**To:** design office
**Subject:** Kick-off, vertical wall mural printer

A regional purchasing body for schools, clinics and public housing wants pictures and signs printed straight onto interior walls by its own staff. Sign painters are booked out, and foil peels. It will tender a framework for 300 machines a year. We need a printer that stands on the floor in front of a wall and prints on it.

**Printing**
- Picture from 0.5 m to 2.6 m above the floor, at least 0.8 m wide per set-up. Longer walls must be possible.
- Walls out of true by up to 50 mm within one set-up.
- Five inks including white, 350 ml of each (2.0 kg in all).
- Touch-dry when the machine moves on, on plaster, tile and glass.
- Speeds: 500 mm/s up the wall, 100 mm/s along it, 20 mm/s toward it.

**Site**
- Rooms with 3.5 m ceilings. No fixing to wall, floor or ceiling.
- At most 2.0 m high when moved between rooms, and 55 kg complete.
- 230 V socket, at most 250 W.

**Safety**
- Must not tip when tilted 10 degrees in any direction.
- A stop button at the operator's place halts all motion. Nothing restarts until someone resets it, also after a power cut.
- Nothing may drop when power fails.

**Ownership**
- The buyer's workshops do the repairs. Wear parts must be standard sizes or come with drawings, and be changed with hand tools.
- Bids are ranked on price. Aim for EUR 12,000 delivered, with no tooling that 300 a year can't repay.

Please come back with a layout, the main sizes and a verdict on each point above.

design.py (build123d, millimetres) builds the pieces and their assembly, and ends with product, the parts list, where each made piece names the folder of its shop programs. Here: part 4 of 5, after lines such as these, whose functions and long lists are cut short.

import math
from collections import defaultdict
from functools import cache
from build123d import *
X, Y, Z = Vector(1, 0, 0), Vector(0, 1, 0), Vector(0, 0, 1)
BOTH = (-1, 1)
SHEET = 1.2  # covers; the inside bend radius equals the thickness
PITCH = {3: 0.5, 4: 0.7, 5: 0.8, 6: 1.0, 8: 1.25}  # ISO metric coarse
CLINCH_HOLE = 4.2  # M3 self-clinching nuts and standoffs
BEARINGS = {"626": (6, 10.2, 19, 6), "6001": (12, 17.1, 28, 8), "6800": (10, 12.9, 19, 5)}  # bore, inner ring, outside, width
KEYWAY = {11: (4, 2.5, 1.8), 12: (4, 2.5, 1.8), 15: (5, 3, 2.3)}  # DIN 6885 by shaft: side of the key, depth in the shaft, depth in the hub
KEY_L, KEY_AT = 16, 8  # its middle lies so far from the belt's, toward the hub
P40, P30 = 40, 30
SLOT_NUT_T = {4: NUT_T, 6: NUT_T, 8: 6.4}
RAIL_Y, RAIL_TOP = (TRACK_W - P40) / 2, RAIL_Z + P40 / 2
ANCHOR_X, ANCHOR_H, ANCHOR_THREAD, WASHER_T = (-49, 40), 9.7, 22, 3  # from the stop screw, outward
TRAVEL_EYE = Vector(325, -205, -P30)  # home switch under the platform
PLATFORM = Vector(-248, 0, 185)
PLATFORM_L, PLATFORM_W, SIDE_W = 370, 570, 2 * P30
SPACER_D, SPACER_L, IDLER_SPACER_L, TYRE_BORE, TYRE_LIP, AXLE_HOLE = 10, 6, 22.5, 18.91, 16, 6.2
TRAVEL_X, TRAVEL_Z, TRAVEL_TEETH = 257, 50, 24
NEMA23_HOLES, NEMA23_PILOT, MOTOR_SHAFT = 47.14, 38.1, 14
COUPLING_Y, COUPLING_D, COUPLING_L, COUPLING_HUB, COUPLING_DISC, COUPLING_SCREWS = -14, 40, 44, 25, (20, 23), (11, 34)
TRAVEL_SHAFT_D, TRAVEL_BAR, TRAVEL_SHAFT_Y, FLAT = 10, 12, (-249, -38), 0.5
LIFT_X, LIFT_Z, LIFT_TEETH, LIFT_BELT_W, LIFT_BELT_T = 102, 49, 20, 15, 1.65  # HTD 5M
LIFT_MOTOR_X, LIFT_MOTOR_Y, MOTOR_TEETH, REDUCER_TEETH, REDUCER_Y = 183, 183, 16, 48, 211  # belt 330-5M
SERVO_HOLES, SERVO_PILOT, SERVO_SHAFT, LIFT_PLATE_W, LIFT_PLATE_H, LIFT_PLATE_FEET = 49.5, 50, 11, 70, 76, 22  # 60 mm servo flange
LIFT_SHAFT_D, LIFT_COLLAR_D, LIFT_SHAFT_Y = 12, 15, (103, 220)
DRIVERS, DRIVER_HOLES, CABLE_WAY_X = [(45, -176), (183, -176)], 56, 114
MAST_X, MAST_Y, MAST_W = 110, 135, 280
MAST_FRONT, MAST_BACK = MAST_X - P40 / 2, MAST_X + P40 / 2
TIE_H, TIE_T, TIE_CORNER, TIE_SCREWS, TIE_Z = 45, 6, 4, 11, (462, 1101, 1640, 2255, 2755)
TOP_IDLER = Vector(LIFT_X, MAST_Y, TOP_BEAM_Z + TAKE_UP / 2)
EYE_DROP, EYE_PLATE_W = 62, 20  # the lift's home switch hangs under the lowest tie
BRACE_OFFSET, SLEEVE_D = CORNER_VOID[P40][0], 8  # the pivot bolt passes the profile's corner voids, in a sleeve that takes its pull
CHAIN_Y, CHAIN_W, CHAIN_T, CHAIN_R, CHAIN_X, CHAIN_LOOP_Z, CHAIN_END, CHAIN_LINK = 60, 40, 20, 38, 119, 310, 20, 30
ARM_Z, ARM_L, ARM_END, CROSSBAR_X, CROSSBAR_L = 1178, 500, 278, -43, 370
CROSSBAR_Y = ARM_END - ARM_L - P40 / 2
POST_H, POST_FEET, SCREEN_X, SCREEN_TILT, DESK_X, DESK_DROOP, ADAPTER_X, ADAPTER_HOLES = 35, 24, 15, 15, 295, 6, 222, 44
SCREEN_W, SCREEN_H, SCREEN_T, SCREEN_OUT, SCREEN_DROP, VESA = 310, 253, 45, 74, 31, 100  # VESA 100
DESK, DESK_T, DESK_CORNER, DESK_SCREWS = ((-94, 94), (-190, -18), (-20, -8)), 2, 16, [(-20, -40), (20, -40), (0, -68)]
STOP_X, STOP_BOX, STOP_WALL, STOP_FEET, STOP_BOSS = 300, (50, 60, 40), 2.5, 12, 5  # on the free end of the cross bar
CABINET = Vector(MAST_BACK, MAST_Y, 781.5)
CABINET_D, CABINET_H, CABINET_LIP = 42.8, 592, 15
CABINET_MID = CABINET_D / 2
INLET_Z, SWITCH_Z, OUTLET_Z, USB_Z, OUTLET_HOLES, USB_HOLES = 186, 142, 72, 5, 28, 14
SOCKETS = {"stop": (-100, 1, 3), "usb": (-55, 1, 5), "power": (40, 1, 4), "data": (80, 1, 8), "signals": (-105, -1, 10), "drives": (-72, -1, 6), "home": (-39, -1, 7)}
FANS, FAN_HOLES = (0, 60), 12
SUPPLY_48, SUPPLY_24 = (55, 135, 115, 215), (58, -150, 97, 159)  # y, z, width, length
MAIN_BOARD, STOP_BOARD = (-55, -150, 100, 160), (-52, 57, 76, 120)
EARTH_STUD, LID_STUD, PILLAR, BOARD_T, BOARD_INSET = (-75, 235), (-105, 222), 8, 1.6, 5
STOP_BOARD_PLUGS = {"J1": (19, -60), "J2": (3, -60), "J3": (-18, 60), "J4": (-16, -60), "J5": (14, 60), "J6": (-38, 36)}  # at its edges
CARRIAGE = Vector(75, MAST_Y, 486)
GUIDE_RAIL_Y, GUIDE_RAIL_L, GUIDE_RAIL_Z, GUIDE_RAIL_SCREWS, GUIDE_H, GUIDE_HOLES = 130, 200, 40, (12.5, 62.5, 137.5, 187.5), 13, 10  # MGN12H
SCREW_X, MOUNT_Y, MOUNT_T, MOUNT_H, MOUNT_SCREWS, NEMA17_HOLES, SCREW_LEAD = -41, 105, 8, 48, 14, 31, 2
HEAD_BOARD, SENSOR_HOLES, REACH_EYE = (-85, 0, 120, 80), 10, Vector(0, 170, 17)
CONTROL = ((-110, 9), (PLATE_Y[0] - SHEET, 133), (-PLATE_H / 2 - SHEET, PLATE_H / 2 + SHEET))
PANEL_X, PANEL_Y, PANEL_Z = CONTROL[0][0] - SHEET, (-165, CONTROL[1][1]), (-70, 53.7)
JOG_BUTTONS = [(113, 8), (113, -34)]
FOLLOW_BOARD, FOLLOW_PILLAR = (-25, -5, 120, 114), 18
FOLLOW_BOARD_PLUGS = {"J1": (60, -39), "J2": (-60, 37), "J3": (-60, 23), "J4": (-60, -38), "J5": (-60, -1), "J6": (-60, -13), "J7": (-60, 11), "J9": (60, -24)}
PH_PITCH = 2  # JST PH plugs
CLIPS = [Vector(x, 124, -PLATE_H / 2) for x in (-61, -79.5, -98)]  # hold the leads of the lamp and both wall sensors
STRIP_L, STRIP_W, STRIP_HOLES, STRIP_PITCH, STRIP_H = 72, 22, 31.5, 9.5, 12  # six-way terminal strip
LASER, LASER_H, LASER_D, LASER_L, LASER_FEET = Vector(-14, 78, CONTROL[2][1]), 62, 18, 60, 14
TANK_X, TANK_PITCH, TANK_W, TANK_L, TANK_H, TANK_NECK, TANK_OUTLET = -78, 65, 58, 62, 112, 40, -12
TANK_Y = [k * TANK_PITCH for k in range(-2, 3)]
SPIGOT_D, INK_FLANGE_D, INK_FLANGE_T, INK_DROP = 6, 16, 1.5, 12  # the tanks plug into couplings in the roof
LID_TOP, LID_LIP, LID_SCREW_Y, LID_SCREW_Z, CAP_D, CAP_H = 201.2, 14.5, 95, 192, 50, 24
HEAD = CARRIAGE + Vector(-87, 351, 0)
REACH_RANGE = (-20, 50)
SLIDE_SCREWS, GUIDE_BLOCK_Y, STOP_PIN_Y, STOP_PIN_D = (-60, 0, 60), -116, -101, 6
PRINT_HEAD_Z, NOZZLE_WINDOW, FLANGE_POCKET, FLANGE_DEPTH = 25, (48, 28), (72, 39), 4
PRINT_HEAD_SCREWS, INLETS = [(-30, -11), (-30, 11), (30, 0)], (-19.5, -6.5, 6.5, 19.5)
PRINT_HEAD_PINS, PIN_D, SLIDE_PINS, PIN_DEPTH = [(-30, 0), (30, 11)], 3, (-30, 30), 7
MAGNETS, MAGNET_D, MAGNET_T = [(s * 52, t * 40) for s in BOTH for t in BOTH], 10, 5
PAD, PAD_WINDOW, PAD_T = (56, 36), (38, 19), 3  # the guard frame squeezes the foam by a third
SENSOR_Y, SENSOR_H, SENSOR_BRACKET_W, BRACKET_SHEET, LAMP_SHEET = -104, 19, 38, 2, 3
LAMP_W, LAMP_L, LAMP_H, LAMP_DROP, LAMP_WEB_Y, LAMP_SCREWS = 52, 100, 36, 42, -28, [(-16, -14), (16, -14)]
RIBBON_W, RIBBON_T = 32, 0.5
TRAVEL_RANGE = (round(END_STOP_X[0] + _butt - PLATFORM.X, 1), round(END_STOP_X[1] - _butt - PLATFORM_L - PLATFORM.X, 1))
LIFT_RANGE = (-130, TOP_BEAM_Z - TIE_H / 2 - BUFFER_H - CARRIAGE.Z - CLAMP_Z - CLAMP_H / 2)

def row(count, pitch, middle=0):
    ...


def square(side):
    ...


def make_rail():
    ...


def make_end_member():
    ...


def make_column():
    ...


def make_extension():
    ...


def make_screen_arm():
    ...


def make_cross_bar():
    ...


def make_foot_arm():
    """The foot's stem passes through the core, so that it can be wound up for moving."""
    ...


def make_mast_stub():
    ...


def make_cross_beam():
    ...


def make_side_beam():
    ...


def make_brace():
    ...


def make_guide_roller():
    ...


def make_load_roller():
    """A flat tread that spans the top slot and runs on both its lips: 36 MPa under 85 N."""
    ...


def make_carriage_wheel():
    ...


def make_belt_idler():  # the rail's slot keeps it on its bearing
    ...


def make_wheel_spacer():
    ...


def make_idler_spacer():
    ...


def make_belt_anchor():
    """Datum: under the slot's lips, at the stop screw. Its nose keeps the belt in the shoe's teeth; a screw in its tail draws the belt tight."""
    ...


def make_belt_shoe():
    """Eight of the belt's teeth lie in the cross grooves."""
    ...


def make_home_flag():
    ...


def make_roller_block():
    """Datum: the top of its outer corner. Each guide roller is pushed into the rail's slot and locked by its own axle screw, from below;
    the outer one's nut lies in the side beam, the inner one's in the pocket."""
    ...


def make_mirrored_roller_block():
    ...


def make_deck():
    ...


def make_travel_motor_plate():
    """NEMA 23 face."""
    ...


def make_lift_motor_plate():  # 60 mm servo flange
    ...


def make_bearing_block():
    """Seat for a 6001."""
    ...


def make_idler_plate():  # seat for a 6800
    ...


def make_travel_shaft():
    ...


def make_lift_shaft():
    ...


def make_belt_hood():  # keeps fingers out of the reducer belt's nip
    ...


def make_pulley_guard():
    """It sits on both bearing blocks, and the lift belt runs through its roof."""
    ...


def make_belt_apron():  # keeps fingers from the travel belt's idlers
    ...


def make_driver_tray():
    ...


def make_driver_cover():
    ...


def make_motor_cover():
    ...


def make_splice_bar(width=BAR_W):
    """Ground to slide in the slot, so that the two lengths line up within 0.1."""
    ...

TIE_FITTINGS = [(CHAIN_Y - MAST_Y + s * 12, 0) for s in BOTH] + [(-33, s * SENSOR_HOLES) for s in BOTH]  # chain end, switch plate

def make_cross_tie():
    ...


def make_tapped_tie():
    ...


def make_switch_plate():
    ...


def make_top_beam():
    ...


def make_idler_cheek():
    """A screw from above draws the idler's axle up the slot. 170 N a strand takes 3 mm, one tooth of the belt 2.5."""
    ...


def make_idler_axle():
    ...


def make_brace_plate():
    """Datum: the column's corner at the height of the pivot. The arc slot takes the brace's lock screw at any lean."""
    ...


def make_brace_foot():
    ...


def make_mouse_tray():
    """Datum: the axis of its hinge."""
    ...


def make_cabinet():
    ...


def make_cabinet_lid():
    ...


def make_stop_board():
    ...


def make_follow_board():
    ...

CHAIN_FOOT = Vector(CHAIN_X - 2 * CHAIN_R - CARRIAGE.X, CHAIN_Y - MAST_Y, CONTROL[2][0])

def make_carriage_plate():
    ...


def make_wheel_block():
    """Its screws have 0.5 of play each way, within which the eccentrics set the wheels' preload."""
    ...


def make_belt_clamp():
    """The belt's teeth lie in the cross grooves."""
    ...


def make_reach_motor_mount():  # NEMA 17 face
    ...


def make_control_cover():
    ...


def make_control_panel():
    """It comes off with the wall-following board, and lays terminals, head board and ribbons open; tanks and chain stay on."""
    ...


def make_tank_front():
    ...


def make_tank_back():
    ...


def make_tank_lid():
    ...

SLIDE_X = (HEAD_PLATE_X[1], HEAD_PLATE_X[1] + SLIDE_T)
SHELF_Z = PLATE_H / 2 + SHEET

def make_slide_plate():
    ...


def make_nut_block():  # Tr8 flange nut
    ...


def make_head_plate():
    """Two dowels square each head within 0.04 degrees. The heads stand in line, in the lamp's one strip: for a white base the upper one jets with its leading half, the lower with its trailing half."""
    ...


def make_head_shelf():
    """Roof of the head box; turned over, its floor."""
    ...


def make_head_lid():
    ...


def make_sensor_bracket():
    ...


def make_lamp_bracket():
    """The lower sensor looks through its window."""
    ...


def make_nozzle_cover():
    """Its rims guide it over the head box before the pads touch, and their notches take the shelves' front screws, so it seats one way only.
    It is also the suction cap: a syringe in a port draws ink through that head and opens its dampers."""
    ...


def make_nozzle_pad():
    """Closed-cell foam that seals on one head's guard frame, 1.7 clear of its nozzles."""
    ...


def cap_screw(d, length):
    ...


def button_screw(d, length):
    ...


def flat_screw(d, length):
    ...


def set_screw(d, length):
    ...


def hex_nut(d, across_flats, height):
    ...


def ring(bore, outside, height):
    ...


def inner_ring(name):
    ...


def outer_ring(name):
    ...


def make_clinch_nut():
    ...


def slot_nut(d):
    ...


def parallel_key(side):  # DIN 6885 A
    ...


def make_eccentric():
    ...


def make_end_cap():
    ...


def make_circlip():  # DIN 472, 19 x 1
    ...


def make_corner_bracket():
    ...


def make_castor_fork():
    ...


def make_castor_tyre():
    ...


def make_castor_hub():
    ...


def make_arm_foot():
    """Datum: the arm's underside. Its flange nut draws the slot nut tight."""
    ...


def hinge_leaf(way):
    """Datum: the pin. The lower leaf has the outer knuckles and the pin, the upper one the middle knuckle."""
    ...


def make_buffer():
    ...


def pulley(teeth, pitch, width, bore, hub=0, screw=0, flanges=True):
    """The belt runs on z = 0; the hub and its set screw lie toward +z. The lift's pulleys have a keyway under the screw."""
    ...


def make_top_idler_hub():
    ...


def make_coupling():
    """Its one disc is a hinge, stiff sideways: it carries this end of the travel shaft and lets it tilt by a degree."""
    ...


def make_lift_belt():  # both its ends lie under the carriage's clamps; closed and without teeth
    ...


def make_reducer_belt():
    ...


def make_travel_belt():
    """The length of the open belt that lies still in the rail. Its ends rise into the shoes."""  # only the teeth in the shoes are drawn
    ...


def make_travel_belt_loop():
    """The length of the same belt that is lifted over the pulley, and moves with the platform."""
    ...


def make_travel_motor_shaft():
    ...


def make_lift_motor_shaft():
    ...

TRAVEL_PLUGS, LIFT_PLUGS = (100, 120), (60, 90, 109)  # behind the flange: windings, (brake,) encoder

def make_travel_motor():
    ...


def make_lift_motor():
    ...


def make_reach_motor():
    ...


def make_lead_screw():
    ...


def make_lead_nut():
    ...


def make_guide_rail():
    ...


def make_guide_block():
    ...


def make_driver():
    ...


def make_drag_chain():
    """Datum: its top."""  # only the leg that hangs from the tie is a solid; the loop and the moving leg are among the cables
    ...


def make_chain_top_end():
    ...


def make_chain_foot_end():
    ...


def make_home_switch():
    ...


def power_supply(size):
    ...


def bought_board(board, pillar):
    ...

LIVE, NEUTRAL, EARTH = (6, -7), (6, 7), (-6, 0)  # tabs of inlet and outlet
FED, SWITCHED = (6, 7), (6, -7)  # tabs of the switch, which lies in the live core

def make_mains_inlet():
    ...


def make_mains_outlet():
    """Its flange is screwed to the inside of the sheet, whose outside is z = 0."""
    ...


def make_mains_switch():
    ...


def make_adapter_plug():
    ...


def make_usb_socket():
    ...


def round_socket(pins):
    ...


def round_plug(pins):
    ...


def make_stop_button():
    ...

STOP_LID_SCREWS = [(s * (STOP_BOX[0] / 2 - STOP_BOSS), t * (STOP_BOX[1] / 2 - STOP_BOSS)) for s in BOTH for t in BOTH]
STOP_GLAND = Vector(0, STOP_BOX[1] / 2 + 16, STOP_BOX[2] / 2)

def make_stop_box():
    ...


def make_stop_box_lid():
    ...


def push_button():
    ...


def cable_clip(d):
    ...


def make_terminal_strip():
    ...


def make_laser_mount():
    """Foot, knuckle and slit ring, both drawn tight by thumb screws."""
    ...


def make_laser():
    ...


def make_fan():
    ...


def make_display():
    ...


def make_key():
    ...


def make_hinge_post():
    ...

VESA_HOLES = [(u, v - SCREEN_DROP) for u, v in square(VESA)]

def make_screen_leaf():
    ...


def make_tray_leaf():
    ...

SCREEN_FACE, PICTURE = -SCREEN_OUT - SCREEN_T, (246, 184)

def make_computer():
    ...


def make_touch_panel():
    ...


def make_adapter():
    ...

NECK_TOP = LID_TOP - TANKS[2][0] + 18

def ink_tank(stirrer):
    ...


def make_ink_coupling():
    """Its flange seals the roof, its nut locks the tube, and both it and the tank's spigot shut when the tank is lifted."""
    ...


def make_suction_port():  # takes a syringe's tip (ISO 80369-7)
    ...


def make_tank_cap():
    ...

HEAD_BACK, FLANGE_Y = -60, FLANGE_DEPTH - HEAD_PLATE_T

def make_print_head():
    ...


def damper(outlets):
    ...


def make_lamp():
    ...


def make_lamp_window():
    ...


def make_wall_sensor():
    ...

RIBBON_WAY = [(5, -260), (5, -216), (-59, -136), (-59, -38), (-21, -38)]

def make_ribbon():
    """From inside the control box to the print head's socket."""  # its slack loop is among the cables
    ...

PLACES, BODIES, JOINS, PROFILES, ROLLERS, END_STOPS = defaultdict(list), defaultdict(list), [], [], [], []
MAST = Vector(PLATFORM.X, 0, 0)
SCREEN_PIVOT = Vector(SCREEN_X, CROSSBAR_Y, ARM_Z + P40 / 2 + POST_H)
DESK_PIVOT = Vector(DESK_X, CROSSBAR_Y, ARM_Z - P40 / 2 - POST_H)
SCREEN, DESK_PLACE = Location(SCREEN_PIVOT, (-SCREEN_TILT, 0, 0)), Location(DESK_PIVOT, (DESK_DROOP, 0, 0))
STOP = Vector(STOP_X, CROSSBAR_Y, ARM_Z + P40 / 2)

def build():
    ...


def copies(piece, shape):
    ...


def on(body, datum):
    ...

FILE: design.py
def lead(d, finish, way, radius=None):
    """A cable along straight runs, with its corners rounded to three diameters."""
    legs = [b[1] - a[1] for a, b in zip(way, way[1:])]
    room = [leg.length * (0.98 if k in (0, len(legs) - 1) else 0.495) for k, leg in enumerate(legs)]
    through = [(*way[0], legs[0])]
    for (body, corner), a, b, *most in zip(way[1:], legs, legs[1:], room, room[1:]):
        back = min(max((radius or 3 * d) * math.tan(math.radians(a.get_angle(b) / 2)), d), *most)
        through += [(body, corner - a.normalized() * back, a), (body, corner + b.normalized() * back, b)]
    through.append((*way[-1], legs[-1]))
    return {"d": d, "finish": finish, "through": [[body, [round(v, 2) for v in p], [round(v, 3) for v in heading.normalized()]] for body, p, heading in through]}


JACKET, PURPLE, RED = "black rubber", "#5b3a8c plastic", "red plastic"


def cabinet_wiring():
    box, cables = on("platform", MAST + CABINET), []
    tab = lambda pole, z, y=27 - MAST_W / 2: (CABINET_MID + pole[0], y, z + pole[1])
    link = lambda a, za, b, zb, y: box(tab(a, za), tab(a, za, y), tab(b, zb, y), tab(b, zb))
    stud, low_48, top_24 = (2.4, EARTH_STUD[0], EARTH_STUD[1] - 4), 30.5, -73.5
    brown, blue, green = "#6b4226 plastic", "blue plastic", "#8fb430 plastic"
    cables += [lead(2, brown, link(LIVE, INLET_Z, FED, SWITCH_Z, -104)), lead(2, brown, link(SWITCHED, SWITCH_Z, LIVE, OUTLET_Z, -104)), lead(2, blue, link(NEUTRAL, INLET_Z, NEUTRAL, OUTLET_Z, -98))]
    for z, y in ((INLET_Z, -92), (OUTLET_Z, -100)):
        cables.append(lead(2, green, box(tab(EARTH, z), tab(EARTH, z, y), (5, y + 10, 208), stud)))
    cables.append(lead(2, green, box((CABINET_D - 1.2, LID_STUD[0], LID_STUD[1] - 4), (38, -105, 200), (36, -85, 140), (30, -70, 150), (30, -70, 205), (10, -72, 218), stud)))  # long enough to set the lid aside
    starts = ([tab(SWITCHED, SWITCH_Z), (27, -8, 135)], [tab(NEUTRAL, INLET_Z), (31, -8, 193)], [stud, (8, -60, 210), (23, -8, 200)])
    for finish, start, y in zip((brown, blue, green), starts, (27, 36, 45)):
        cables.append(lead(2, finish, box(*start, (start[-1][0], -8, 41 - y), (20, y, 41 - y), (20, y, low_48))))
        onward = [stud, (6, -56, 216), (35, -8, 206), (35, -8, -10), (14, y + 3, -50)] if finish == green else [(14, y + 3, low_48)]
        cables.append(lead(2, finish, box(*onward, (14, y + 3, top_24))))
    plug = lambda name, out=0: (14, STOP_BOARD[0] + STOP_BOARD_PLUGS[name][0], STOP_BOARD[1] + STOP_BOARD_PLUGS[name][1] + out)
    socket = lambda name, back=0: (CABINET_MID, SOCKETS[name][0], SOCKETS[name][1] * (CABINET_H / 2 - 14 - back))
    main = lambda y, out=0: (14.6, y, -72 + out)
    return cables + [
        lead(4, RED, box((18, 72, low_48), (24, 72, -18), plug("J1", -15), plug("J1"))),
        lead(4, RED, box((18, 66, top_24), (24, 66, -32), plug("J2", -29), plug("J2"))),
        lead(3, RED, box((18, 76, top_24), (26, 76, -52), main(-33, 20), main(-33))),
        lead(3, JACKET, box(socket("stop"), socket("stop", 42), (21, -69, 200), plug("J3", 25), plug("J3"))),
        lead(3, JACKET, box(plug("J6"), (14, -96, 93), (35, -94, 93), (35, -85, -25), main(-68, 17), main(-68))),
        lead(5, RED, box(plug("J5"), plug("J5", 30), (CABINET_MID, -35, 260), socket("power", 22), socket("power"))),
        lead(5, RED, box(plug("J4"), plug("J4", -22), (30, -68, -60), (30, -72, -235), socket("drives", 20), socket("drives"))),
        lead(2.5, JACKET, box((18, 86, top_24), (18, 86, -60), (18, 118, -60), (18, 118, -289), (18, FANS[1] + 15, -289))),
        lead(2.5, JACKET, box((18, FANS[1] - 15, -289), (18, FANS[0] + 15, -289))),
        lead(3.5, PURPLE, box((CABINET_MID, -112.8, USB_Z), (CABINET_MID, -100, USB_Z), (18, -100, -35), main(-78, 15), main(-78))),
        lead(4, PURPLE, box(main(-58), main(-58, 17), (36, -58, -20), (36, -58, 230), socket("usb", 20), socket("usb"))),
        lead(4, PURPLE, box(main(-46), main(-46, 17), (36, -46, -20), (36, -30, 256), socket("data", 22), socket("data"))),
        lead(4, JACKET, box((14.6, -60, -228), (14.6, -60, -250), socket("signals", 25), socket("signals"))),
        lead(4, JACKET, box((14.6, -39, -228), (14.6, -39, -245), socket("home", 18), socket("home"))),
    ]


def plug_end(name):
    y, s, _ = SOCKETS[name]
    return CABINET + Vector(CABINET_MID, y, s * (CABINET_H / 2 + 39))


def base_wiring():
    base, mast = on("platform", PLATFORM), on("platform", MAST)
    lift, travel = DRIVERS[0][0] + 39, DRIVERS[1][0] - 39
    into = lambda driver, lane, y, z: base((lane, -82, z), (lane, y, z), (driver, y, z))
    cables = []
    for name, x, lane, end in (("signals", 138, 104, -200), ("drives", 146, 113, -215)):
        start = plug_end(name)
        cables.append(lead(6, JACKET, mast(start, start - Z * 55) + base((x, -30, 135), (x, -30, 34)) + base((lane, -82, 34), (lane, end, 27), (lift, end, 26))))
        cables.append(lead(4, JACKET, base((lift, end, 19), (travel, end, 19))))
    motors = [(LIFT_MOTOR_X + 7, LIFT_MOTOR_Y - z, lift) for z in LIFT_PLUGS] + [(TRAVEL_X - 7, z, travel) for z in TRAVEL_PLUGS]
    ways = ((5, 214, 160, 100, -137), (4, 209, 167, 106, -151), (4, 204, 174, 111, -170), (5, 224, 190, 128, -140), (4, 219, 182, 122, -170))
    for (x, y, driver), (d, over, under, lane, end) in zip(motors, ways):
        cables.append(lead(d, JACKET, base((x, y, 83), (over, y, 83), (over, 48, 83), (under, 18, 19), (under, -34, 19)) + into(driver, lane, end, 19)))
    eye, home = Vector(MAST_BACK - TIE_T - 5, MAST_Y + TIE_FITTINGS[2][0], TIE_Z[0] - EYE_DROP - 18), plug_end("home")
    cables.append(lead(3, JACKET, mast(eye, eye - Z * 25, (home.X, eye.Y, eye.Z - 25), home - Z * 20, home)))
    cables.append(lead(3, JACKET, base(TRAVEL_EYE + Vector(0, 18, -5), (TRAVEL_EYE.X, -40, -35), (130, -40, -35), (130, -32, 135)) + mast(home - Z * 55, home)))
    return cables


def terminal(pole, side, out=0):
    return -STRIP_H - out, side * 5, row(6, STRIP_PITCH)[pole]


def mast_wiring():
    mast, carriage, screen = on("platform", MAST), on("carriage", MAST + CARRIAGE), lambda *points: on("screen", MAST)(*[(SCREEN * Pos(p)).position for p in points])
    usb, stop, button = plug_end("usb"), plug_end("stop"), STOP + Z * STOP_GLAND.Z
    loom = [Vector(182, CHAIN_Y, 1230), Vector(186, CHAIN_Y, 1570), Vector(168, CHAIN_Y, TIE_Z[2] + 50)]
    cables = [lead(17, JACKET, mast(*loom[:2], loom[1] + (loom[2] - loom[1]) * 0.75), CHAIN_R)]  # spiral wrap round the carriage's two leads
    for s, socket, finish in zip(BOTH, ("power", "data"), (JACKET, PURPLE)):
        start, y, foot, low = plug_end(socket), CHAIN_Y + s * 9, CHAIN_FOOT + Y * s * 9, CHAIN_LOOP_Z - CHAIN_R
        loop = mast((CHAIN_X, y, low), (CHAIN_X - 2 * CHAIN_R, y, low))
        rise = mast(start, start + Z * 24, (186, start.Y - 30, start.Z + 24), *[p + Y * s * 3.2 for p in (loom[0] - Z * 30, *loom[1:])], (CHAIN_X, y, TIE_Z[2] + 50))
        inside = [(foot.X, foot.Y, -52), (-38, -5, -52), terminal(1, -1, 26), terminal(1, -1)] if s < 0 else [foot + Z * 8, (-15, foot.Y - 10, -38)]
        cables.append(lead(6, finish, rise + loop + carriage(foot - Z * 30, *inside), CHAIN_R))
        cables.append(lead(CHAIN_T, "black plastic", mast((CHAIN_X, y, CHAIN_LOOP_Z)) + loop + carriage(foot - Z * (CHAIN_END + 10), foot - Z * CHAIN_END), CHAIN_R))  # drag chain, links
    adapter, port = Vector(ADAPTER_X, CROSSBAR_Y, ARM_Z + 36), lambda x, drop=0: (x, SCREEN_FACE + 20, -SCREEN_DROP - 99 - drop)
    outlet = CABINET + Vector(CABINET_MID + 34, -MAST_W / 2 - 13, OUTLET_Z)
    return cables + [
        lead(6, JACKET, mast(outlet, outlet + X * 32, (200, -150, 1060), adapter + Vector(0, 48, -50), adapter + Y * 48, adapter + Y * 20), 30),
        lead(3.5, JACKET, mast(adapter - X * 37, adapter - X * 60, (110, -285, 1190), (75, -320, 1090)) + screen(port(40, 30), port(40))),
        lead(4, PURPLE, screen(port(-20), port(-20, 55)) + mast((70, -335, 995), (165, -285, 1040), (185, -215, 1140), (usb.X, -150, ARM_Z - 30), (usb.X, usb.Y, ARM_Z - 30), usb), 80),
        lead(4, JACKET, mast(stop, stop + Z * 19, (stop.X, -120, stop.Z + 19), (STOP_X, -150, ARM_Z - 20), (STOP_X, -150, button.Z), button + Y * 7)),
        *[lead(1.5, JACKET, mast(*[button + Vector(s * x, y, 0) for x, y in ((7, 0), (13, 0), (13, -9), (2, -9), (2, -12))])) for s in BOTH],  # on to the reset button
    ]


def carriage_wiring():
    box, head = on("carriage", MAST + CARRIAGE), on("head", MAST + HEAD)
    mouth = lambda name: Vector(PANEL_X + FOLLOW_PILLAR - 3.5, FOLLOW_BOARD[0] - FOLLOW_BOARD_PLUGS[name][0], FOLLOW_BOARD[1] + FOLLOW_BOARD_PLUGS[name][1])
    plug = lambda name, out=0: tuple(mouth(name) + Y * (out or math.copysign(5, FOLLOW_BOARD_PLUGS[name][0])))  # in its header, or out before it
    into = lambda name, x=-88, up=0: box(*[Vector(p) + Z * up for p in ((x, 72, plug(name)[2]), plug(name, 12), plug(name))])
    eye, lamp = SHELF_Z + SENSOR_H, -SHELF_Z - LAMP_DROP - LAMP_H / 2
    held = lambda k, before=26, after=35: (CLIPS[k] + Vector(0, before, 6), CLIPS[k] + Vector(0, -after, 6))
    laser = LASER + Vector(0, 14 - LASER_L, LASER_H)
    cables = [
        *[lead(2, finish, box(terminal(k, 1), terminal(k, 1, 48), (-60, -20, 3 * k - 58), (plug("J1")[0], 3 * k - 109, 3 * k - 58), plug("J1", 3 * k - 24), plug("J1")))
          for k, finish in enumerate((RED, "black plastic", "orange plastic"))],
        lead(3, JACKET, box(plug("J9"), plug("J9", -43), (-13, -128, -33), (-13, -113, -33))),
        lead(4, JACKET, box(terminal(5, -1), terminal(5, -1, 18), (-30, -14, 54), (-13, -62, 56), (-13, -62, 38))),
        lead(3, JACKET, box(terminal(5, 1), terminal(5, 1, 16), (-26, 40, 60), (-26, TANK_Y[-1] + 18, 60), (TANK_X + 11, TANK_Y[-1] + 18, 60))),
        lead(3, JACKET, box((SCREW_X, MOUNT_Y - 31.5, 26), (SCREW_X, MOUNT_Y - 31.5, 44), (-92, 66, 44), plug("J2", 12), plug("J2"))),
        lead(3, JACKET, box(REACH_EYE + Vector(-5, -18, 0), REACH_EYE + Vector(-5, -30, 0), (-14, 122, -32), (-30, 96, -32), (-72, 96, -32), (-72, 84, -6)) + into("J5")),
        lead(3, JACKET, box(laser, laser - Y * 20, (-24, 20, 76), (-27, 100, 76), (-24, 145, 76), (-24, 145, 53), (-40, 122, 54), (-92, 100, 54), (-92, 84, 22)) + into("J7")),
        # each jog button lies between an outer pin of J6 and the middle one, which is ground
        *[lead(1.5, JACKET, box((PANEL_X + 18, y, z + 2 * s), (-86, y, z + 2 * s), (-86, y - 22, z + 2 * s)) + into("J6", -92, (s - t) * PH_PITCH / 2))
          for t, (y, z) in zip(BOTH, JOG_BUTTONS) for s in BOTH],
        # these three hang in loops, long enough for the head's whole stroke, and are clipped where they enter the control box
        lead(5, JACKET, head((0, -LAMP_L - 14, lamp), (0, -LAMP_L - 50, lamp)) + box((-36, 182, -162), *held(0, 30), (-45, 40, -58), terminal(2, 1, 28), terminal(2, 1))),
        lead(3, JACKET, head((0, SENSOR_Y - 52, -eye), (0, SENSOR_Y - 70, -eye)) + box((-114, 174, -128), (-88, 150, -120), *held(1)) + into("J4")),
        lead(3, "white plastic", head((0, SENSOR_Y - 52, eye), (0, SENSOR_Y - 64, eye)) + box((-122, 172, 84), (-124, 146, 20), (-122, 150, -62), *held(2), (-100, 80, 18), plug("J3", 12), plug("J3"))),
    ]
    for s in BOTH:  # the ribbons, by their two edges: a slack loop behind the board, then on to the heads
        for t in BOTH:
            z, plugged = s * PRINT_HEAD_Z + t * (RIBBON_W / 2 + RIBBON_T), s * PRINT_HEAD_Z + t * 12
            loop = box((-13.6, -41, plugged), (-40, -41, plugged), (-50, -110, z), (-82, -110, z))
            cables.append(lead(RIBBON_T, "white plastic", loop + head(*[(*p, z) for p in RIBBON_WAY[:-1]], (-26, RIBBON_WAY[-1][1], z)), 14))
    dampers = [(x, -PRINT_HEAD_Z) for x in INLETS] + [(0, PRINT_HEAD_Z)]
    for y, lane, (x, z) in zip(TANK_Y, row(5, -4.2, -68), dampers):  # ink, with a loop for the head's stroke
        outlet, low = (TANK_X, y + TANK_OUTLET), z - (32 if z < 0 else 46)
        aside = [(lane, outlet[1] + 28, 48)] if y < TANK_Y[-1] else []
        way = box((*outlet, CONTROL[2][1] - INK_DROP), (*outlet, 48), *aside, (lane, 150, 48), (lane, 150, low))
        cables.append(lead(4, "black plastic", way + head((x, HEAD_BACK - 102, low), (x, HEAD_BACK - 72, z), (x, HEAD_BACK - 36, z))))
    return cables


def wiring():
    return cabinet_wiring() + base_wiring() + mast_wiring() + carriage_wiring()


# ================================================================ pieces
BRONZE, WHITE, BLACK, ALU = "#4d4226 anodised", "white paint", "black paint", "aluminium"
EXTRUDED, BAR, FOLDED = "aluminium 6063-T6", "aluminium 6061-T6", "aluminium 5052-H32"
MADE = [
    (EXTRUDED, BRONZE, ["Rail", "End member", "Side beam", "Cross beam", "Mast stub", "Column", "Extension", "Brace", "Screen arm", "Cross bar", "Foot arm"]),
    (BAR, ALU, ["Roller block", "Mirrored roller block", "Wheel spacer", "Idler spacer", "Idler plate", "Travel motor plate", "Lift motor plate", "Cross tie", "Tapped tie",
                "Belt anchor", "Belt shoe", "Switch plate", "Top beam", "Idler cheek", "Carriage plate", "Wheel block", "Belt clamp", "Reach motor mount", "Nut block"]),
    (BAR, "black anodised", ["Deck", "Bearing block", "Slide plate", "Head plate"]),
    (FOLDED, WHITE, ["Driver tray", "Driver cover", "Motor cover", "Brace plate", "Cabinet", "Cabinet lid", "Control cover", "Control panel", "Tank front", "Tank back",
                     "Tank lid", "Head shelf", "Head lid", "Sensor bracket", "Lamp bracket", "Pulley guard", "Belt apron"]),
    (FOLDED, "#1c242c paint", ["Mouse tray"]),
    ("acetal (POM)", "white plastic", ["Load roller", "Carriage wheel"]),
    ("acetal (POM)", "black plastic", ["Guide roller", "Belt idler"]),
    ("stainless steel 304", "stainless steel", ["Splice bar"]),
    ("stainless steel 303", "stainless steel", ["Travel shaft", "Lift shaft", "Idler axle"]),
    ("steel DC01", BLACK, ["Brace foot", "Home flag"]),
    ("steel DC01", WHITE, ["Nozzle cover"]),
    ("foam", "black rubber", ["Nozzle pad"]),
    ("PA12", "black plastic", ["Belt hood"]),
    ("FR4", "green", ["Stop board", "Follow board"]),
]


def thread(d, start, end, male=False, pitch=None):
    return {"male": male, "d": d, "pitch": pitch or PITCH[d], "from": list(start), "to": list(end)}


def bought(name, material, finish, grams, *threads, **more):
    return {"bought": name, "material": material, "finish": finish, "grams": grams, **({"threads": list(threads)} if threads else {}), **more}


def bought_pieces():
    steel, zinc, dark, rubber, plastic = "steel C45", "zinc steel", "black plastic", "black rubber", "PA6"
    hub = lambda bore, d, z: thread(5, (d / 2, 0, z), (bore / 2 + (KEYWAY[bore][2] if bore in KEYWAY else 0), 0, z))
    castor, hinge, idler = "levelling castor 50 with foot, M8 stem", "profile hinge 40 series", "toothed idler 20-5M-15 on ball bearings"
    lift = "servo motor 60 mm, 48 V 200 W, 0.64 N m, with 24 V spring brake 1.3 N m and 17-bit encoder"
    travel = "closed-loop stepper NEMA 23, 48 V 3 A, 1.2 N m, with 1000-line encoder and planetary gearbox 5:1"
    reach, guide = "stepper NEMA 17, 24 V 1 A, with lead screw Tr8x2", "miniature guide MGN12H, 200 long"
    belt, computer, lamp = "open timing belt HTD 3M-6, steel cord", "touch computer 12.1 inch, 12 V 25 W", "UV LED lamp 395 nm, 24 V 60 W, with fan"
    screen_mount, tray_mount = "VESA 100 tilt mount with torque hinge 8 N m", "tray mount with torque hinge 5 N m"
    station = "control station box 50 x 60 x 43, with cable gland"
    neck = thread(TANK_NECK, (0, 0, NECK_TOP), (0, 0, NECK_TOP - 17), True, 3)
    return {
        **{f"Slot nut M{d}": bought(f"square slot nut M{d} with leaf spring, slot 8", steel, zinc, 4.5, thread(d, (0, 0, 0), (0, 0, -t))) for d, t in SLOT_NUT_T.items()},
        **{f"Bearing {size} {part}": {"bought": f"BEARING {size}"} for size in BEARINGS for part in ("inner", "outer")},
        **{f"Standoff M3x{n}": {"bought": f"STANDOFF M3x{n}"} for n in (PILLAR, FOLLOW_PILLAR)},
        **{name: {"bought": size} for name, size in (("Clinch nut", "CLINCH M3"), ("Lock nut M6", "ISO7040 M6"), ("Lock nut M4", "ISO10511 M4"), ("Earth stud", "STUD M4x10"),
                                                     ("Thin nut M12", "ISO4035 M12x1"), ("Thin nut M16", "ISO4035 M16x1"), ("Stop pin", "ISO2338 6x28"), ("Magnet", "MAGNET 10x5"),
                                                     ("Cover magnet", "MAGNET 10x3"), ("Head dowel", "ISO2338 3x8"), ("Plate dowel", "ISO2338 3x12"))},
        **{f"Parallel key {side}": bought(f"parallel key DIN 6885 A {side} x {side} x {KEY_L}", steel, "steel", grams) for side, grams in ((4, 1.9), (5, 2.9))},
        "Eccentric": bought("eccentric adjuster for M6, 14 across, throw 1", steel, zinc, 5),
        "End cap": bought("end cap for profile 40 x 40", plastic, dark, 6),
        "Coupling": bought("single-disc coupling 40 x 44, bores 14 and 10, 8 N m", BAR, ALU, 110, hub(MOTOR_SHAFT, COUPLING_D, COUPLING_SCREWS[0]), hub(TRAVEL_SHAFT_D, COUPLING_HUB, COUPLING_SCREWS[1])),
        "Circlip": bought("circlip DIN 472 19 x 1", "spring steel", "blackened steel", 0.6, flexible=True),
        "Thick washer": bought("heavy washer DIN 7349 5.3 x 15 x 2", steel, zinc, 2.4),
        "Stop washer": bought("heavy washer DIN 7349 6.4 x 17 x 3", steel, zinc, 4.6),
        "Pivot sleeve": bought("spacer sleeve 8 x 6.2 x 40", steel, zinc, 6),
        "Corner bracket": bought("die-cast corner bracket 4040", "aluminium A380", BLACK, 36),
        "Castor fork": bought(castor, "steel DC01", zinc, 210, thread(8, (0, 0, 0), (0, 0, 10), True)),
        "Castor tyre": bought(castor, "TPU", "#25232a plastic", 24),
        "Castor hub": bought(castor, plastic, "white plastic", 16),
        "Arm foot": bought("levelling foot M8, base 40, with flange nut", steel, zinc, 80, thread(8, (0, 0, 0), (0, 0, 32), True)),
        "Lower hinge leaf": bought(hinge, "zinc", "#30343a paint", 22),
        "Upper hinge leaf": bought(hinge, "zinc", "#30343a paint", 20),
        "Buffer": bought("polyurethane buffer 20 x 14 with steel seat", "TPU", "#a89a48 plastic", 6),
        "Travel motor": bought(travel, steel, BLACK, 1350),
        "Travel motor shaft": bought(travel, steel, "steel", 75),
        "Lift motor": bought(lift, steel, BLACK, 1355),
        "Lift motor shaft": bought(lift, steel, "steel", 45),
        "Reach motor": bought(reach, steel, BLACK, 250, *[thread(3, (u, v, 0), (u, v, -7)) for u, v in square(NEMA17_HOLES)]),
        "Lead screw": bought(reach, "stainless steel 304", "steel", 65, thread(8, (0, 0, 2), (0, 0, 150), True, SCREW_LEAD)),
        "Lead nut": bought("flange nut Tr8x2", "brass C360", "brass", 13, thread(8, (0, 0, -3.5), (0, 0, 11), pitch=SCREW_LEAD)),
        "Guide rail": bought(guide, steel, "steel", 130),
        "Guide block": bought(guide, steel, "steel", 54, *[thread(3, (u, GUIDE_H, v), (u, GUIDE_H - 4.2, v)) for u, v in square(2 * GUIDE_HOLES)]),
        "Travel pulley": bought("timing pulley 24-3M-6, bore 10", BAR, ALU, 14, hub(TRAVEL_SHAFT_D, 20, 8.2)),
        "Lift pulley": bought("timing pulley 20-5M-15, bore 15 with keyway", BAR, ALU, 35, hub(LIFT_COLLAR_D, 30, 13)),
        "Reducer pulley": bought("timing pulley 48-5M-15, bore 12 with keyway", BAR, BLACK, 185, hub(LIFT_SHAFT_D, 26, 13)),
        "Motor pulley": bought("timing pulley 16-5M-15, bore 11 with keyway", BAR, ALU, 23, hub(SERVO_SHAFT, 24, 13)),
        "Top idler": bought(idler, BAR, ALU, 24),
        "Top idler hub": bought(idler, steel, "steel", 16),
        "Travel belt": bought(belt, "rubber", rubber, 26),
        "Travel belt loop": bought(belt, "rubber", rubber, 5),
        "Lift belt": bought("open timing belt HTD 5M-15, 5.9 m, steel cord", "rubber", rubber, 350),
        "Reducer belt": bought("timing belt HTD 330-5M-15", "rubber", rubber, 20),
        "Lift driver": bought("servo driver 48 V, 7 A, 20 A peak, with braking resistor 40 W, brake release output and encoder output", BAR, BLACK, 280),
        "Travel driver": bought("closed-loop stepper driver 48 V 4 A", BAR, BLACK, 250),
        "Drag chain": bought("drag chain 16 x 32, R38, 1.5 m", plastic, dark, 420),
        "Chain top end": bought("drag chain end, fixed, with strain relief", plastic, dark, 6),
        "Chain foot end": bought("drag chain end, moving, with strain relief", plastic, dark, 8),
        "Home switch": bought("photoelectric switch 24 V, NPN, 50 mm with background suppression", "ABS", dark, 12),
        "Wall sensor": bought("laser distance sensor M18, 24 V, 0 to 5 V out", "brass C360", "chrome", 45, thread(18, (0, 0, 12), (0, 0, -36), True, 1)),
        "Sensor nut": bought("sensor nut M18x1", "brass C360", "chrome", 8, thread(18, (0, 0, 0), (0, 0, 4), pitch=1)),
        "Laser": bought("cross laser module 18 x 60, 5 V 1 mW", BAR, BLACK, 28),
        "Laser mount": bought("swivel clamp for an 18 mm laser module", BAR, "#23243a paint", 40),
        "Print head": bought("piezo print head, four channels, 42 V", "PPS-GF40", dark, 85),
        "Colour damper": bought("ink damper with pressure valve", "PP", dark, 7),
        "White damper": bought("ink damper with pressure valve and four outlets", "PP", dark, 24),
        "Ribbon cable": bought("flat flexible cable, 31 way", "PET", "white plastic", 8, flexible=True),
        "Ink tank": bought("UV ink tank 350 ml with self-closing spigot", "HDPE", dark, 50, neck),
        "White ink tank": bought("UV ink tank 350 ml with self-closing spigot and magnetic stirrer 24 V 1 W", "HDPE", dark, 80, neck),
        "Ink coupling": bought("self-closing bulkhead coupling M12 for tube 4 x 2.5, EPDM seals", "PP", dark, 2, thread(12, (0, 0, 0), (0, 0, -8), True, 1)),
        "Suction port": bought("female Luer panel port", "PC", "white plastic", 0.2),
        "Tank cap": bought("vented tank cap 40", "PP", dark, 16, thread(TANK_NECK, (0, 0, 0), (0, 0, CAP_H - 3), pitch=3)),
        "UV lamp": bought(lamp, BAR, BLACK, 230, *[thread(3, (x, y, 0), (x, y, -8)) for x, y in LAMP_SCREWS]),
        "Lamp window": bought(lamp, "glass", "#d8d2b8 plastic", 2),
        "Head board": bought("print head board for two heads, 48 V 30 W", "FR4", "green plastic", 90),
        "Main board": bought("printer main board, USB, 24 V 8 W", "FR4", "green plastic", 120),
        "Display": bought("LCD module 1602, 5 V", "FR4", "#1b2140 plastic", 32),
        "Key": bought("tact switch 6 x 6 x 19", plastic, dark, 0.5),
        "Jog button": bought("push button 12 mm, 24 V 2 A", "brass C360", "#30343a paint", 9, thread(12, (0, 0, 0), (0, 0, -10), True, 1)),
        "Stop button": bought("latching emergency stop button 16 mm, head 32, 24 V 3 A", plastic, "red plastic", 20, thread(16, (0, 0, 0), (0, 0, -12), True, 1)),
        "Reset button": bought("push button 12 mm, blue, 24 V 2 A", "brass C360", "blue paint", 9, thread(12, (0, 0, 0), (0, 0, -10), True, 1)),
        "Stop box": bought(station, "ABS", dark, 38, *[thread(3, (x, y, STOP_BOX[2]), (x, y, STOP_BOX[2] - 10)) for x, y in STOP_LID_SCREWS]),
        "Stop box lid": bought(station, "ABS", "yellow plastic", 7),
        "Drive supply": bought("power supply 110/230 V to 48 V, 200 W", FOLDED, ALU, 620),
        "Control supply": bought("power supply 110/230 V to 24 V, 150 W", FOLDED, ALU, 450),
        "Lamp lead clip": bought("self-adhesive cable clamp 5 mm", plastic, dark, 0.6),
        "Sensor lead clip": bought("self-adhesive cable clamp 3 mm", plastic, dark, 0.5),
        "Terminal strip": bought("terminal strip, six ways, 15 A", plastic, dark, 38),
        "Fan": bought("fan 30 x 10, 24 V 1 W", "PBT-GF30", dark, 9, *[thread(3, (u, v, 0), (u, v, 10)) for u, v in square(2 * FAN_HOLES)]),
        "Mains inlet": bought("inlet IEC C14 with fuse 250 V 4 A, snap-in", plastic, dark, 16),
        "Mains outlet": bought("outlet IEC C13 250 V 10 A, screw flange", plastic, dark, 16, *[thread(3, (0, s * OUTLET_HOLES, -SHEET), (0, s * OUTLET_HOLES, -SHEET - 6)) for s in BOTH]),
        "Mains switch": bought("rocker switch 250 V 16 A, snap-in", plastic, "#b8202c plastic", 14),
        "Adapter plug": bought("angled plug IEC C14", "PVC", dark, 26),
        "USB socket": bought("panel socket USB-B", "PVC", dark, 12, *[thread(3, (0, s * USB_HOLES, 0), (0, s * USB_HOLES, -8)) for s in BOTH]),
        **{f"Round socket {pins}P": bought(f"keyed panel socket GX16, {pins} pins", "zinc", "chrome", 10, thread(16, (0, 0, 0), (0, 0, -11), True, 1), thread(16, (0, 0, 2), (0, 0, 9), True, 1))
           for *_, pins in SOCKETS.values()},
        **{f"Round plug {pins}P": bought(f"keyed plug GX16, {pins} pins", "zinc", "chrome", 16, thread(16, (0, 0, 0), (0, 0, 6), pitch=1)) for *_, pins in SOCKETS.values()},
        "Earth lug": bought("earth ring terminal M4", "copper", "tin", 0.4),
        "Screen post": bought(screen_mount, "aluminium A380", BLACK, 70),
        "Screen leaf": bought(screen_mount, "aluminium A380", BLACK, 110),
        "Tray post": bought(tray_mount, "aluminium A380", BLACK, 70),
        "Tray leaf": bought(tray_mount, "aluminium A380", BLACK, 60, *[thread(4, (x, y, DESK[2][1] - DESK_T), (x, y, DESK[2][1] - DESK_T - 5)) for x, y in DESK_SCREWS]),
        "Computer": bought(computer, BAR, "#1c242c paint", 1800, *[thread(4, (u, -SCREEN_OUT, v), (u, -SCREEN_OUT - 9, v)) for u, v in VESA_HOLES]),
        "Touch panel": bought(computer, "glass", "#56626a plastic", 150),
        "Adapter": bought("mains adapter 12 V 36 W, class II, with mounting ears", "PC-ABS V0", dark, 150),
    }


def pieces():
    table = {name: {"folder": name.lower().replace(" ", "_"), "material": material, "finish": finish} for material, finish, names in MADE for name in names}
    standards = {"Cap": "ISO4762", "Button": "ISO7380", "Flat": "ISO10642", "Set": "ISO4026"}
    screws = {name: {"bought": f"{standards[name.split()[0]]} {name.split()[2]}"} for name in PLACES if " screw M" in name}
    return {**table, **bought_pieces(), **screws}


if __name__ == "__main__":
    order = build()
    assembly = Compound(children=[
        *copies("Rail", make_rail()),  # Rail
        *copies("End member", make_end_member()),  # End member
        *copies("Corner bracket", make_corner_bracket()),  # Corner bracket
        *copies("Foot arm", make_foot_arm()),  # Foot arm
        *copies("Arm foot", make_arm_foot()),  # Arm foot
        *copies("Castor fork", make_castor_fork()),  # Castor fork
        *copies("Castor tyre", make_castor_tyre()),  # Castor tyre
        *copies("Castor hub", make_castor_hub()),  # Castor hub
        *copies("Home flag", make_home_flag()),  # Home flag
        *copies("Side beam", make_side_beam()),  # Side beam
        *copies("Cross beam", make_cross_beam()),  # Cross beam
        *copies("Idler plate", make_idler_plate()),  # Idler plate
        *copies("Belt idler", make_belt_idler()),  # Belt idler
        *copies("Idler spacer", make_idler_spacer()),  # Idler spacer
        *copies("Bearing 626 outer", outer_ring("626")),  # Bearing 626 outer
        *copies("Bearing 626 inner", inner_ring("626")),  # Bearing 626 inner
        *copies("Roller block", make_roller_block()),  # Roller block
        *copies("Guide roller", make_guide_roller()),  # Guide roller
        *copies("Wheel spacer", make_wheel_spacer()),  # Wheel spacer
        *copies("Circlip", make_circlip()),  # Circlip
        *copies("Load roller", make_load_roller()),  # Load roller
        *copies("Mirrored roller block", make_mirrored_roller_block()),  # Mirrored roller block
        *copies("Home switch", make_home_switch()),  # Home switch
        *copies("Deck", make_deck()),  # Deck
        *copies("Bearing block", make_bearing_block()),  # Bearing block
        *copies("Bearing 6001 outer", outer_ring("6001")),  # Bearing 6001 outer
        *copies("Bearing 6001 inner", inner_ring("6001")),  # Bearing 6001 inner
        *copies("Lift shaft", make_lift_shaft()),  # Lift shaft
        *copies("Lift pulley", pulley(LIFT_TEETH, 5, 16, LIFT_COLLAR_D, 30, 5)),  # Lift pulley
        *copies("Reducer pulley", pulley(REDUCER_TEETH, 5, 16, LIFT_SHAFT_D, 26, 5, flanges=False)),  # Reducer pulley
        *copies("Lift motor plate", make_lift_motor_plate()),  # Lift motor plate
        *copies("Lift motor", make_lift_motor()),  # Lift motor
        *copies("Lift motor shaft", make_lift_motor_shaft()),  # Lift motor shaft
        *copies("Motor pulley", pulley(MOTOR_TEETH, 5, 16, SERVO_SHAFT, 24, 5)),  # Motor pulley
        *copies("Thick washer", ring(5.3, 15, 2)),  # Thick washer
        *copies("Reducer belt", make_reducer_belt()),  # Reducer belt
        *copies("Belt hood", make_belt_hood()),  # Belt hood
        *copies("Pulley guard", make_pulley_guard()),  # Pulley guard
        *copies("Travel motor plate", make_travel_motor_plate()),  # Travel motor plate
        *copies("Mast stub", make_mast_stub()),  # Mast stub
        *copies("Travel motor", make_travel_motor()),  # Travel motor
        *copies("Travel motor shaft", make_travel_motor_shaft()),  # Travel motor shaft
        *copies("Driver tray", make_driver_tray()),  # Driver tray
        *copies("Coupling", make_coupling()),  # Coupling
        *copies("Travel shaft", make_travel_shaft()),  # Travel shaft
        *copies("Bearing 6800 outer", outer_ring("6800")),  # Bearing 6800 outer
        *copies("Bearing 6800 inner", inner_ring("6800")),  # Bearing 6800 inner
        *copies("Travel pulley", pulley(TRAVEL_TEETH, 3, 6.4, TRAVEL_SHAFT_D, 20, 5)),  # Travel pulley
        *copies("Belt anchor", make_belt_anchor()),  # Belt anchor
        *copies("Belt shoe", make_belt_shoe()),  # Belt shoe
        *copies("Stop washer", ring(6.4, 17, WASHER_T)),  # Stop washer
        *copies("Travel belt", make_travel_belt()),  # Travel belt
        *copies("Travel belt loop", make_travel_belt_loop()),  # Travel belt loop
        *copies("Belt apron", make_belt_apron()),  # Belt apron
        *copies("Lift driver", make_driver()),  # Lift driver
        *copies("Travel driver", make_driver()),  # Travel driver
        *copies("Driver cover", make_driver_cover()),  # Driver cover
        *copies("Splice bar", make_splice_bar()),  # Splice bar
        *copies("Column", make_column()),  # Column
        *copies("Extension", make_extension()),  # Extension
        *copies("Lower hinge leaf", hinge_leaf(-1)),  # Lower hinge leaf
        *copies("Upper hinge leaf", hinge_leaf(1)),  # Upper hinge leaf
        *copies("Buffer", make_buffer()),  # Buffer
        *copies("Carriage plate", make_carriage_plate()),  # Carriage plate
        *copies("Wheel block", make_wheel_block()),  # Wheel block
        *copies("Carriage wheel", make_carriage_wheel()),  # Carriage wheel
        *copies("Eccentric", make_eccentric()),  # Eccentric
        *copies("Guide rail", make_guide_rail()),  # Guide rail
        *copies("Guide block", make_guide_block()),  # Guide block
        *copies("Slide plate", make_slide_plate()),  # Slide plate
        *copies("Stop pin", ring(0, STOP_PIN_D, 28)),  # Stop pin

        *copies("Nut block", make_nut_block()),  # Nut block
        *copies("Lead nut", make_lead_nut()),  # Lead nut
        *copies("Head plate", make_head_plate()),  # Head plate
        *copies("Plate dowel", ring(0, PIN_D, 12)),  # Plate dowel
        *copies("Head dowel", ring(0, PIN_D, 8)),  # Head dowel
        *copies("Magnet", ring(0, MAGNET_D, MAGNET_T)),  # Magnet
        *copies("Head shelf", make_head_shelf()),  # Head shelf
        *copies("Sensor bracket", make_sensor_bracket()),  # Sensor bracket
        *copies("Wall sensor", make_wall_sensor()),  # Wall sensor
        *copies("Lamp bracket", make_lamp_bracket()),  # Lamp bracket
        *copies("UV lamp", make_lamp()),  # UV lamp
        *copies("Lamp window", make_lamp_window()),  # Lamp window
        *copies("Print head", make_print_head()),  # Print head
        *copies("Colour damper", damper([0])),  # Colour damper
        *copies("White damper", damper(INLETS)),  # White damper
        *copies("Reach motor mount", make_reach_motor_mount()),  # Reach motor mount
        *copies("Reach motor", make_reach_motor()),  # Reach motor
        *copies("Lead screw", make_lead_screw()),  # Lead screw
        *copies("Head board", bought_board(HEAD_BOARD, 6)),  # Head board
        *copies("Terminal strip", make_terminal_strip()),  # Terminal strip
        *copies("Ribbon cable", make_ribbon()),  # Ribbon cable
        *copies("Head lid", make_head_lid()),  # Head lid
        *copies("Control cover", make_control_cover()),  # Control cover
        *copies("Lamp lead clip", cable_clip(5)),  # Lamp lead clip
        *copies("Sensor lead clip", cable_clip(3)),  # Sensor lead clip
        *copies("Ink coupling", make_ink_coupling()),  # Ink coupling
        *copies("Control panel", make_control_panel()),  # Control panel
        *copies("Follow board", make_follow_board()),  # Follow board
        *copies("Display", make_display()),  # Display
        *copies("Key", make_key()),  # Key
        *copies("Jog button", push_button()),  # Jog button
        *copies("Chain foot end", make_chain_foot_end()),  # Chain foot end
        *copies("Tank back", make_tank_back()),  # Tank back
        *copies("Tank front", make_tank_front()),  # Tank front
        *copies("Ink tank", ink_tank(False)),  # Ink tank
        *copies("White ink tank", ink_tank(True)),  # White ink tank
        *copies("Tank lid", make_tank_lid()),  # Tank lid
        *copies("Tank cap", make_tank_cap()),  # Tank cap
        *copies("Laser mount", make_laser_mount()),  # Laser mount
        *copies("Laser", make_laser()),  # Laser
        *copies("Nozzle cover", make_nozzle_cover()),  # Nozzle cover
        *copies("Nozzle pad", make_nozzle_pad()),  # Nozzle pad
        *copies("Suction port", make_suction_port()),  # Suction port
        *copies("Cover magnet", ring(0, MAGNET_D, PAD_T)),  # Cover magnet
        *copies("Top beam", make_top_beam()),  # Top beam
        *copies("Idler cheek", make_idler_cheek()),  # Idler cheek
        *copies("Top idler hub", make_top_idler_hub()),  # Top idler hub
        *copies("Top idler", pulley(LIFT_TEETH, 5, 16, 16)),  # Top idler
        *copies("Idler axle", make_idler_axle()),  # Idler axle
        *copies("Lift belt", make_lift_belt()),  # Lift belt
        *copies("Belt clamp", make_belt_clamp()),  # Belt clamp
        *copies("Tapped tie", make_tapped_tie()),  # Tapped tie
        *copies("Switch plate", make_switch_plate()),  # Switch plate
        *copies("Chain top end", make_chain_top_end()),  # Chain top end
        *copies("Drag chain", make_drag_chain()),  # Drag chain
        *copies("Cross tie", make_cross_tie()),  # Cross tie
        *copies("Cabinet", make_cabinet()),  # Cabinet
        *copies("Earth stud", ring(0, 4, 10)),  # Earth stud
        *copies("Earth lug", ring(4.3, 9, 0.8)),  # Earth lug
        *copies("Mains inlet", make_mains_inlet()),  # Mains inlet
        *copies("Mains switch", make_mains_switch()),  # Mains switch
        *copies("Mains outlet", make_mains_outlet()),  # Mains outlet
        *copies("USB socket", make_usb_socket()),  # USB socket
        *copies("Round socket 3P", round_socket(3)),  # Round socket 3P
        *copies("Round socket 4P", round_socket(4)),  # Round socket 4P
        *copies("Round socket 5P", round_socket(5)),  # Round socket 5P
        *copies("Round socket 6P", round_socket(6)),  # Round socket 6P
        *copies("Round socket 7P", round_socket(7)),  # Round socket 7P
        *copies("Round socket 8P", round_socket(8)),  # Round socket 8P
        *copies("Round socket 10P", round_socket(10)),  # Round socket 10P
        *copies("Fan", make_fan()),  # Fan
        *copies("Drive supply", power_supply(SUPPLY_48)),  # Drive supply
        *copies("Control supply", power_supply(SUPPLY_24)),  # Control supply
        *copies("Main board", bought_board(MAIN_BOARD, 0)),  # Main board
        *copies("Stop board", make_stop_board()),  # Stop board
        *copies("Cabinet lid", make_cabinet_lid()),  # Cabinet lid
        *copies("Round plug 3P", round_plug(3)),  # Round plug 3P
        *copies("Round plug 4P", round_plug(4)),  # Round plug 4P
        *copies("Round plug 5P", round_plug(5)),  # Round plug 5P
        *copies("Round plug 6P", round_plug(6)),  # Round plug 6P
        *copies("Round plug 7P", round_plug(7)),  # Round plug 7P
        *copies("Round plug 8P", round_plug(8)),  # Round plug 8P
        *copies("Round plug 10P", round_plug(10)),  # Round plug 10P
        *copies("Adapter plug", make_adapter_plug()),  # Adapter plug
        *copies("Brace plate", make_brace_plate()),  # Brace plate
        *copies("Brace foot", make_brace_foot()),  # Brace foot
        *copies("Brace", make_brace()),  # Brace
        *copies("Pivot sleeve", ring(AXLE_HOLE, SLEEVE_D, P40)),  # Pivot sleeve
        *copies("Screen arm", make_screen_arm()),  # Screen arm
        *copies("Cross bar", make_cross_bar()),  # Cross bar
        *copies("Screen post", make_hinge_post()),  # Screen post
        *copies("Screen leaf", make_screen_leaf()),  # Screen leaf
        *copies("Tray post", make_hinge_post()),  # Tray post
        *copies("Tray leaf", make_tray_leaf()),  # Tray leaf
        *copies("Computer", make_computer()),  # Computer
        *copies("Touch panel", make_touch_panel()),  # Touch panel
        *copies("Mouse tray", make_mouse_tray()),  # Mouse tray
        *copies("Adapter", make_adapter()),  # Adapter
        *copies("End cap", make_end_cap()),  # End cap
        *copies("Stop box", make_stop_box()),  # Stop box
        *copies("Reset button", push_button()),  # Reset button
        *copies("Stop box lid", make_stop_box_lid()),  # Stop box lid
        *copies("Stop button", make_stop_button()),  # Stop button
        *copies("Motor cover", make_motor_cover()),  # Motor cover
        *copies("Button screw M3x6", button_screw(3, 6)),  # Button screw M3x6
        *copies("Button screw M3x8", button_screw(3, 8)),  # Button screw M3x8
        *copies("Button screw M4x10", button_screw(4, 10)),  # Button screw M4x10
        *copies("Button screw M4x12", button_screw(4, 12)),  # Button screw M4x12
        *copies("Button screw M4x8", button_screw(4, 8)),  # Button screw M4x8
        *copies("Button screw M6x10", button_screw(6, 10)),  # Button screw M6x10
        *copies("Button screw M6x12", button_screw(6, 12)),  # Button screw M6x12
        *copies("Button screw M6x16", button_screw(6, 16)),  # Button screw M6x16
        *copies("Button screw M6x50", button_screw(6, 50)),  # Button screw M6x50
        *copies("Cap screw M3x12", cap_screw(3, 12)),  # Cap screw M3x12
        *copies("Cap screw M3x16", cap_screw(3, 16)),  # Cap screw M3x16
        *copies("Cap screw M3x8", cap_screw(3, 8)),  # Cap screw M3x8
        *copies("Cap screw M4x16", cap_screw(4, 16)),  # Cap screw M4x16
        *copies("Cap screw M5x16", cap_screw(5, 16)),  # Cap screw M5x16
        *copies("Cap screw M5x20", cap_screw(5, 20)),  # Cap screw M5x20
        *copies("Cap screw M5x35", cap_screw(5, 35)),  # Cap screw M5x35
        *copies("Cap screw M5x40", cap_screw(5, 40)),  # Cap screw M5x40
        *copies("Cap screw M6x10", cap_screw(6, 10)),  # Cap screw M6x10
        *copies("Cap screw M6x12", cap_screw(6, 12)),  # Cap screw M6x12
        *copies("Cap screw M6x16", cap_screw(6, 16)),  # Cap screw M6x16
        *copies("Cap screw M6x25", cap_screw(6, 25)),  # Cap screw M6x25
        *copies("Cap screw M6x35", cap_screw(6, 35)),  # Cap screw M6x35
        *copies("Cap screw M6x40", cap_screw(6, 40)),  # Cap screw M6x40
        *copies("Cap screw M6x50", cap_screw(6, 50)),  # Cap screw M6x50
        *copies("Cap screw M6x60", cap_screw(6, 60)),  # Cap screw M6x60
        *copies("Cap screw M8x40", cap_screw(8, 40)),  # Cap screw M8x40
        *copies("Clinch nut", make_clinch_nut()),  # Clinch nut
        *copies("Flat screw M3x10", flat_screw(3, 10)),  # Flat screw M3x10
        *copies("Flat screw M4x16", flat_screw(4, 16)),  # Flat screw M4x16
        *copies("Flat screw M4x20", flat_screw(4, 20)),  # Flat screw M4x20
        *copies("Flat screw M6x12", flat_screw(6, 12)),  # Flat screw M6x12
        *copies("Flat screw M6x16", flat_screw(6, 16)),  # Flat screw M6x16
        *copies("Flat screw M8x25", flat_screw(8, 25)),  # Flat screw M8x25
        *copies("Lock nut M4", hex_nut(4, 7, 5)),  # Lock nut M4
        *copies("Lock nut M6", hex_nut(6, 10, 7)),  # Lock nut M6
        *copies("Parallel key 4", parallel_key(4)),  # Parallel key 4
        *copies("Parallel key 5", parallel_key(5)),  # Parallel key 5
        *copies("Sensor nut", hex_nut(18, 24, 4)),  # Sensor nut
        *copies("Set screw M5x12", set_screw(5, 12)),  # Set screw M5x12
        *copies("Set screw M5x5", set_screw(5, 5)),  # Set screw M5x5
        *copies("Set screw M5x8", set_screw(5, 8)),  # Set screw M5x8
        *copies("Set screw M6x12", set_screw(6, 12)),  # Set screw M6x12
        *copies("Slot nut M4", slot_nut(4)),  # Slot nut M4
        *copies("Slot nut M6", slot_nut(6)),  # Slot nut M6
        *copies("Slot nut M8", slot_nut(8)),  # Slot nut M8
        *copies("Standoff M3x18", ring(3, CLINCH_HOLE, 18)),  # Standoff M3x18
        *copies("Standoff M3x8", ring(3, CLINCH_HOLE, 8)),  # Standoff M3x8
        *copies("Thin nut M12", hex_nut(12, 18, 6)),  # Thin nut M12
        *copies("Thin nut M16", hex_nut(16, 24, 8)),  # Thin nut M16
    ])

    hinge = lambda name, on, point, axis, **more: {"name": name, "type": "hinge", "on": on, "moves": name, "at": list(point), "axis": list(axis), **more}
    slide = lambda name, on, moves, point, axis, span, **more: {"name": name, "type": "slide", "on": on, "moves": moves, "at": list(point), "axis": list(axis), "range": list(span), **more}
    product = {
        "name": "Vertical wall mural printer",
        "yearly": 300,
        "pieces": pieces(),
        "bodies": dict(BODIES),
        "joins": JOINS,
        "joints": [
            slide("travel", "track", "platform", (PLATFORM.X + PLATFORM_L / 2, 0, RAIL_TOP), X, TRAVEL_RANGE),
            slide("lift", "platform", "carriage", MAST + Vector(MAST_X, MAST_Y, CARRIAGE.Z), Z, LIFT_RANGE),
            slide("reach", "carriage", "head", MAST + HEAD + Vector(SLIDE_X[1], GUIDE_BLOCK_Y, 0), Y, REACH_RANGE),
            slide("nozzle cover", "head", "nozzle cover", MAST + HEAD, Y, (0, 40), loose=True),
            hinge("screen", "platform", MAST + SCREEN_PIVOT, X, range=[-10, 20], holds_by=["Screen post-1", "Screen leaf-1"]),
            hinge("tray", "platform", MAST + DESK_PIVOT, X, range=[-10, 30], holds_by=["Tray post-1", "Tray leaf-1"]),
            hinge("travel shaft", "platform", PLATFORM + Vector(TRAVEL_X, -RAIL_Y, TRAVEL_Z), Y),
            hinge("lift shaft", "platform", PLATFORM + Vector(LIFT_X, MAST_Y, LIFT_Z), Y),
            hinge("lift rotor", "platform", PLATFORM + Vector(LIFT_MOTOR_X, LIFT_MOTOR_Y, LIFT_Z), Y),
            hinge("top idler", "platform", MAST + TOP_IDLER, Y),
            hinge("lead screw", "carriage", MAST + CARRIAGE + Vector(SCREW_X, MOUNT_Y, 0), Y),
            *[hinge(body, on, point, axis) for body, on, point, axis, *_ in ROLLERS],
        ],
        # With full tanks at the top, at either stop, it tips at about 13 degrees along the track; toward the wall the arms' feet give 13 too.
        "stops": [
            {"joint": "travel", "at": TRAVEL_RANGE[0], "between": ["Load roller-1", END_STOPS[0]]},
            {"joint": "travel", "at": TRAVEL_RANGE[1], "between": ["Load roller-5", END_STOPS[1]]},
            {"joint": "lift", "at": LIFT_RANGE[0], "between": ["Control cover-1", "Buffer-1"]},
            {"joint": "lift", "at": LIFT_RANGE[1], "between": ["Belt clamp-2", "Buffer-2"]},
            *[{"joint": "reach", "at": end, "between": ["Stop pin-1", "Carriage plate-1"]} for end in REACH_RANGE],
        ],
        "couples": [
            {"follows": "travel shaft", "drive": "travel", "between": ["Travel belt loop-1", "Travel pulley-1"], "friction": True},
            {"follows": "lift shaft", "drive": "lift", "between": ["Belt clamp-1", "Lift pulley-1"], "belt": "Lift belt-1"},
            {"follows": "lift rotor", "drive": "lift shaft", "between": ["Motor pulley-1", "Reducer pulley-1"], "belt": "Reducer belt-1"},
            {"follows": "top idler", "drive": "lift shaft", "between": ["Top idler-1", "Lift pulley-1"], "belt": "Lift belt-1"},
            {"follows": "lead screw", "drive": "reach", "ratio": -360 / SCREW_LEAD, "between": ["Lead screw-1", "Lead nut-1"]},
            *[{"follows": body, "drive": joint, "between": [runs_on, name], "friction": True} for body, _, _, _, name, runs_on, joint in ROLLERS],
        ],
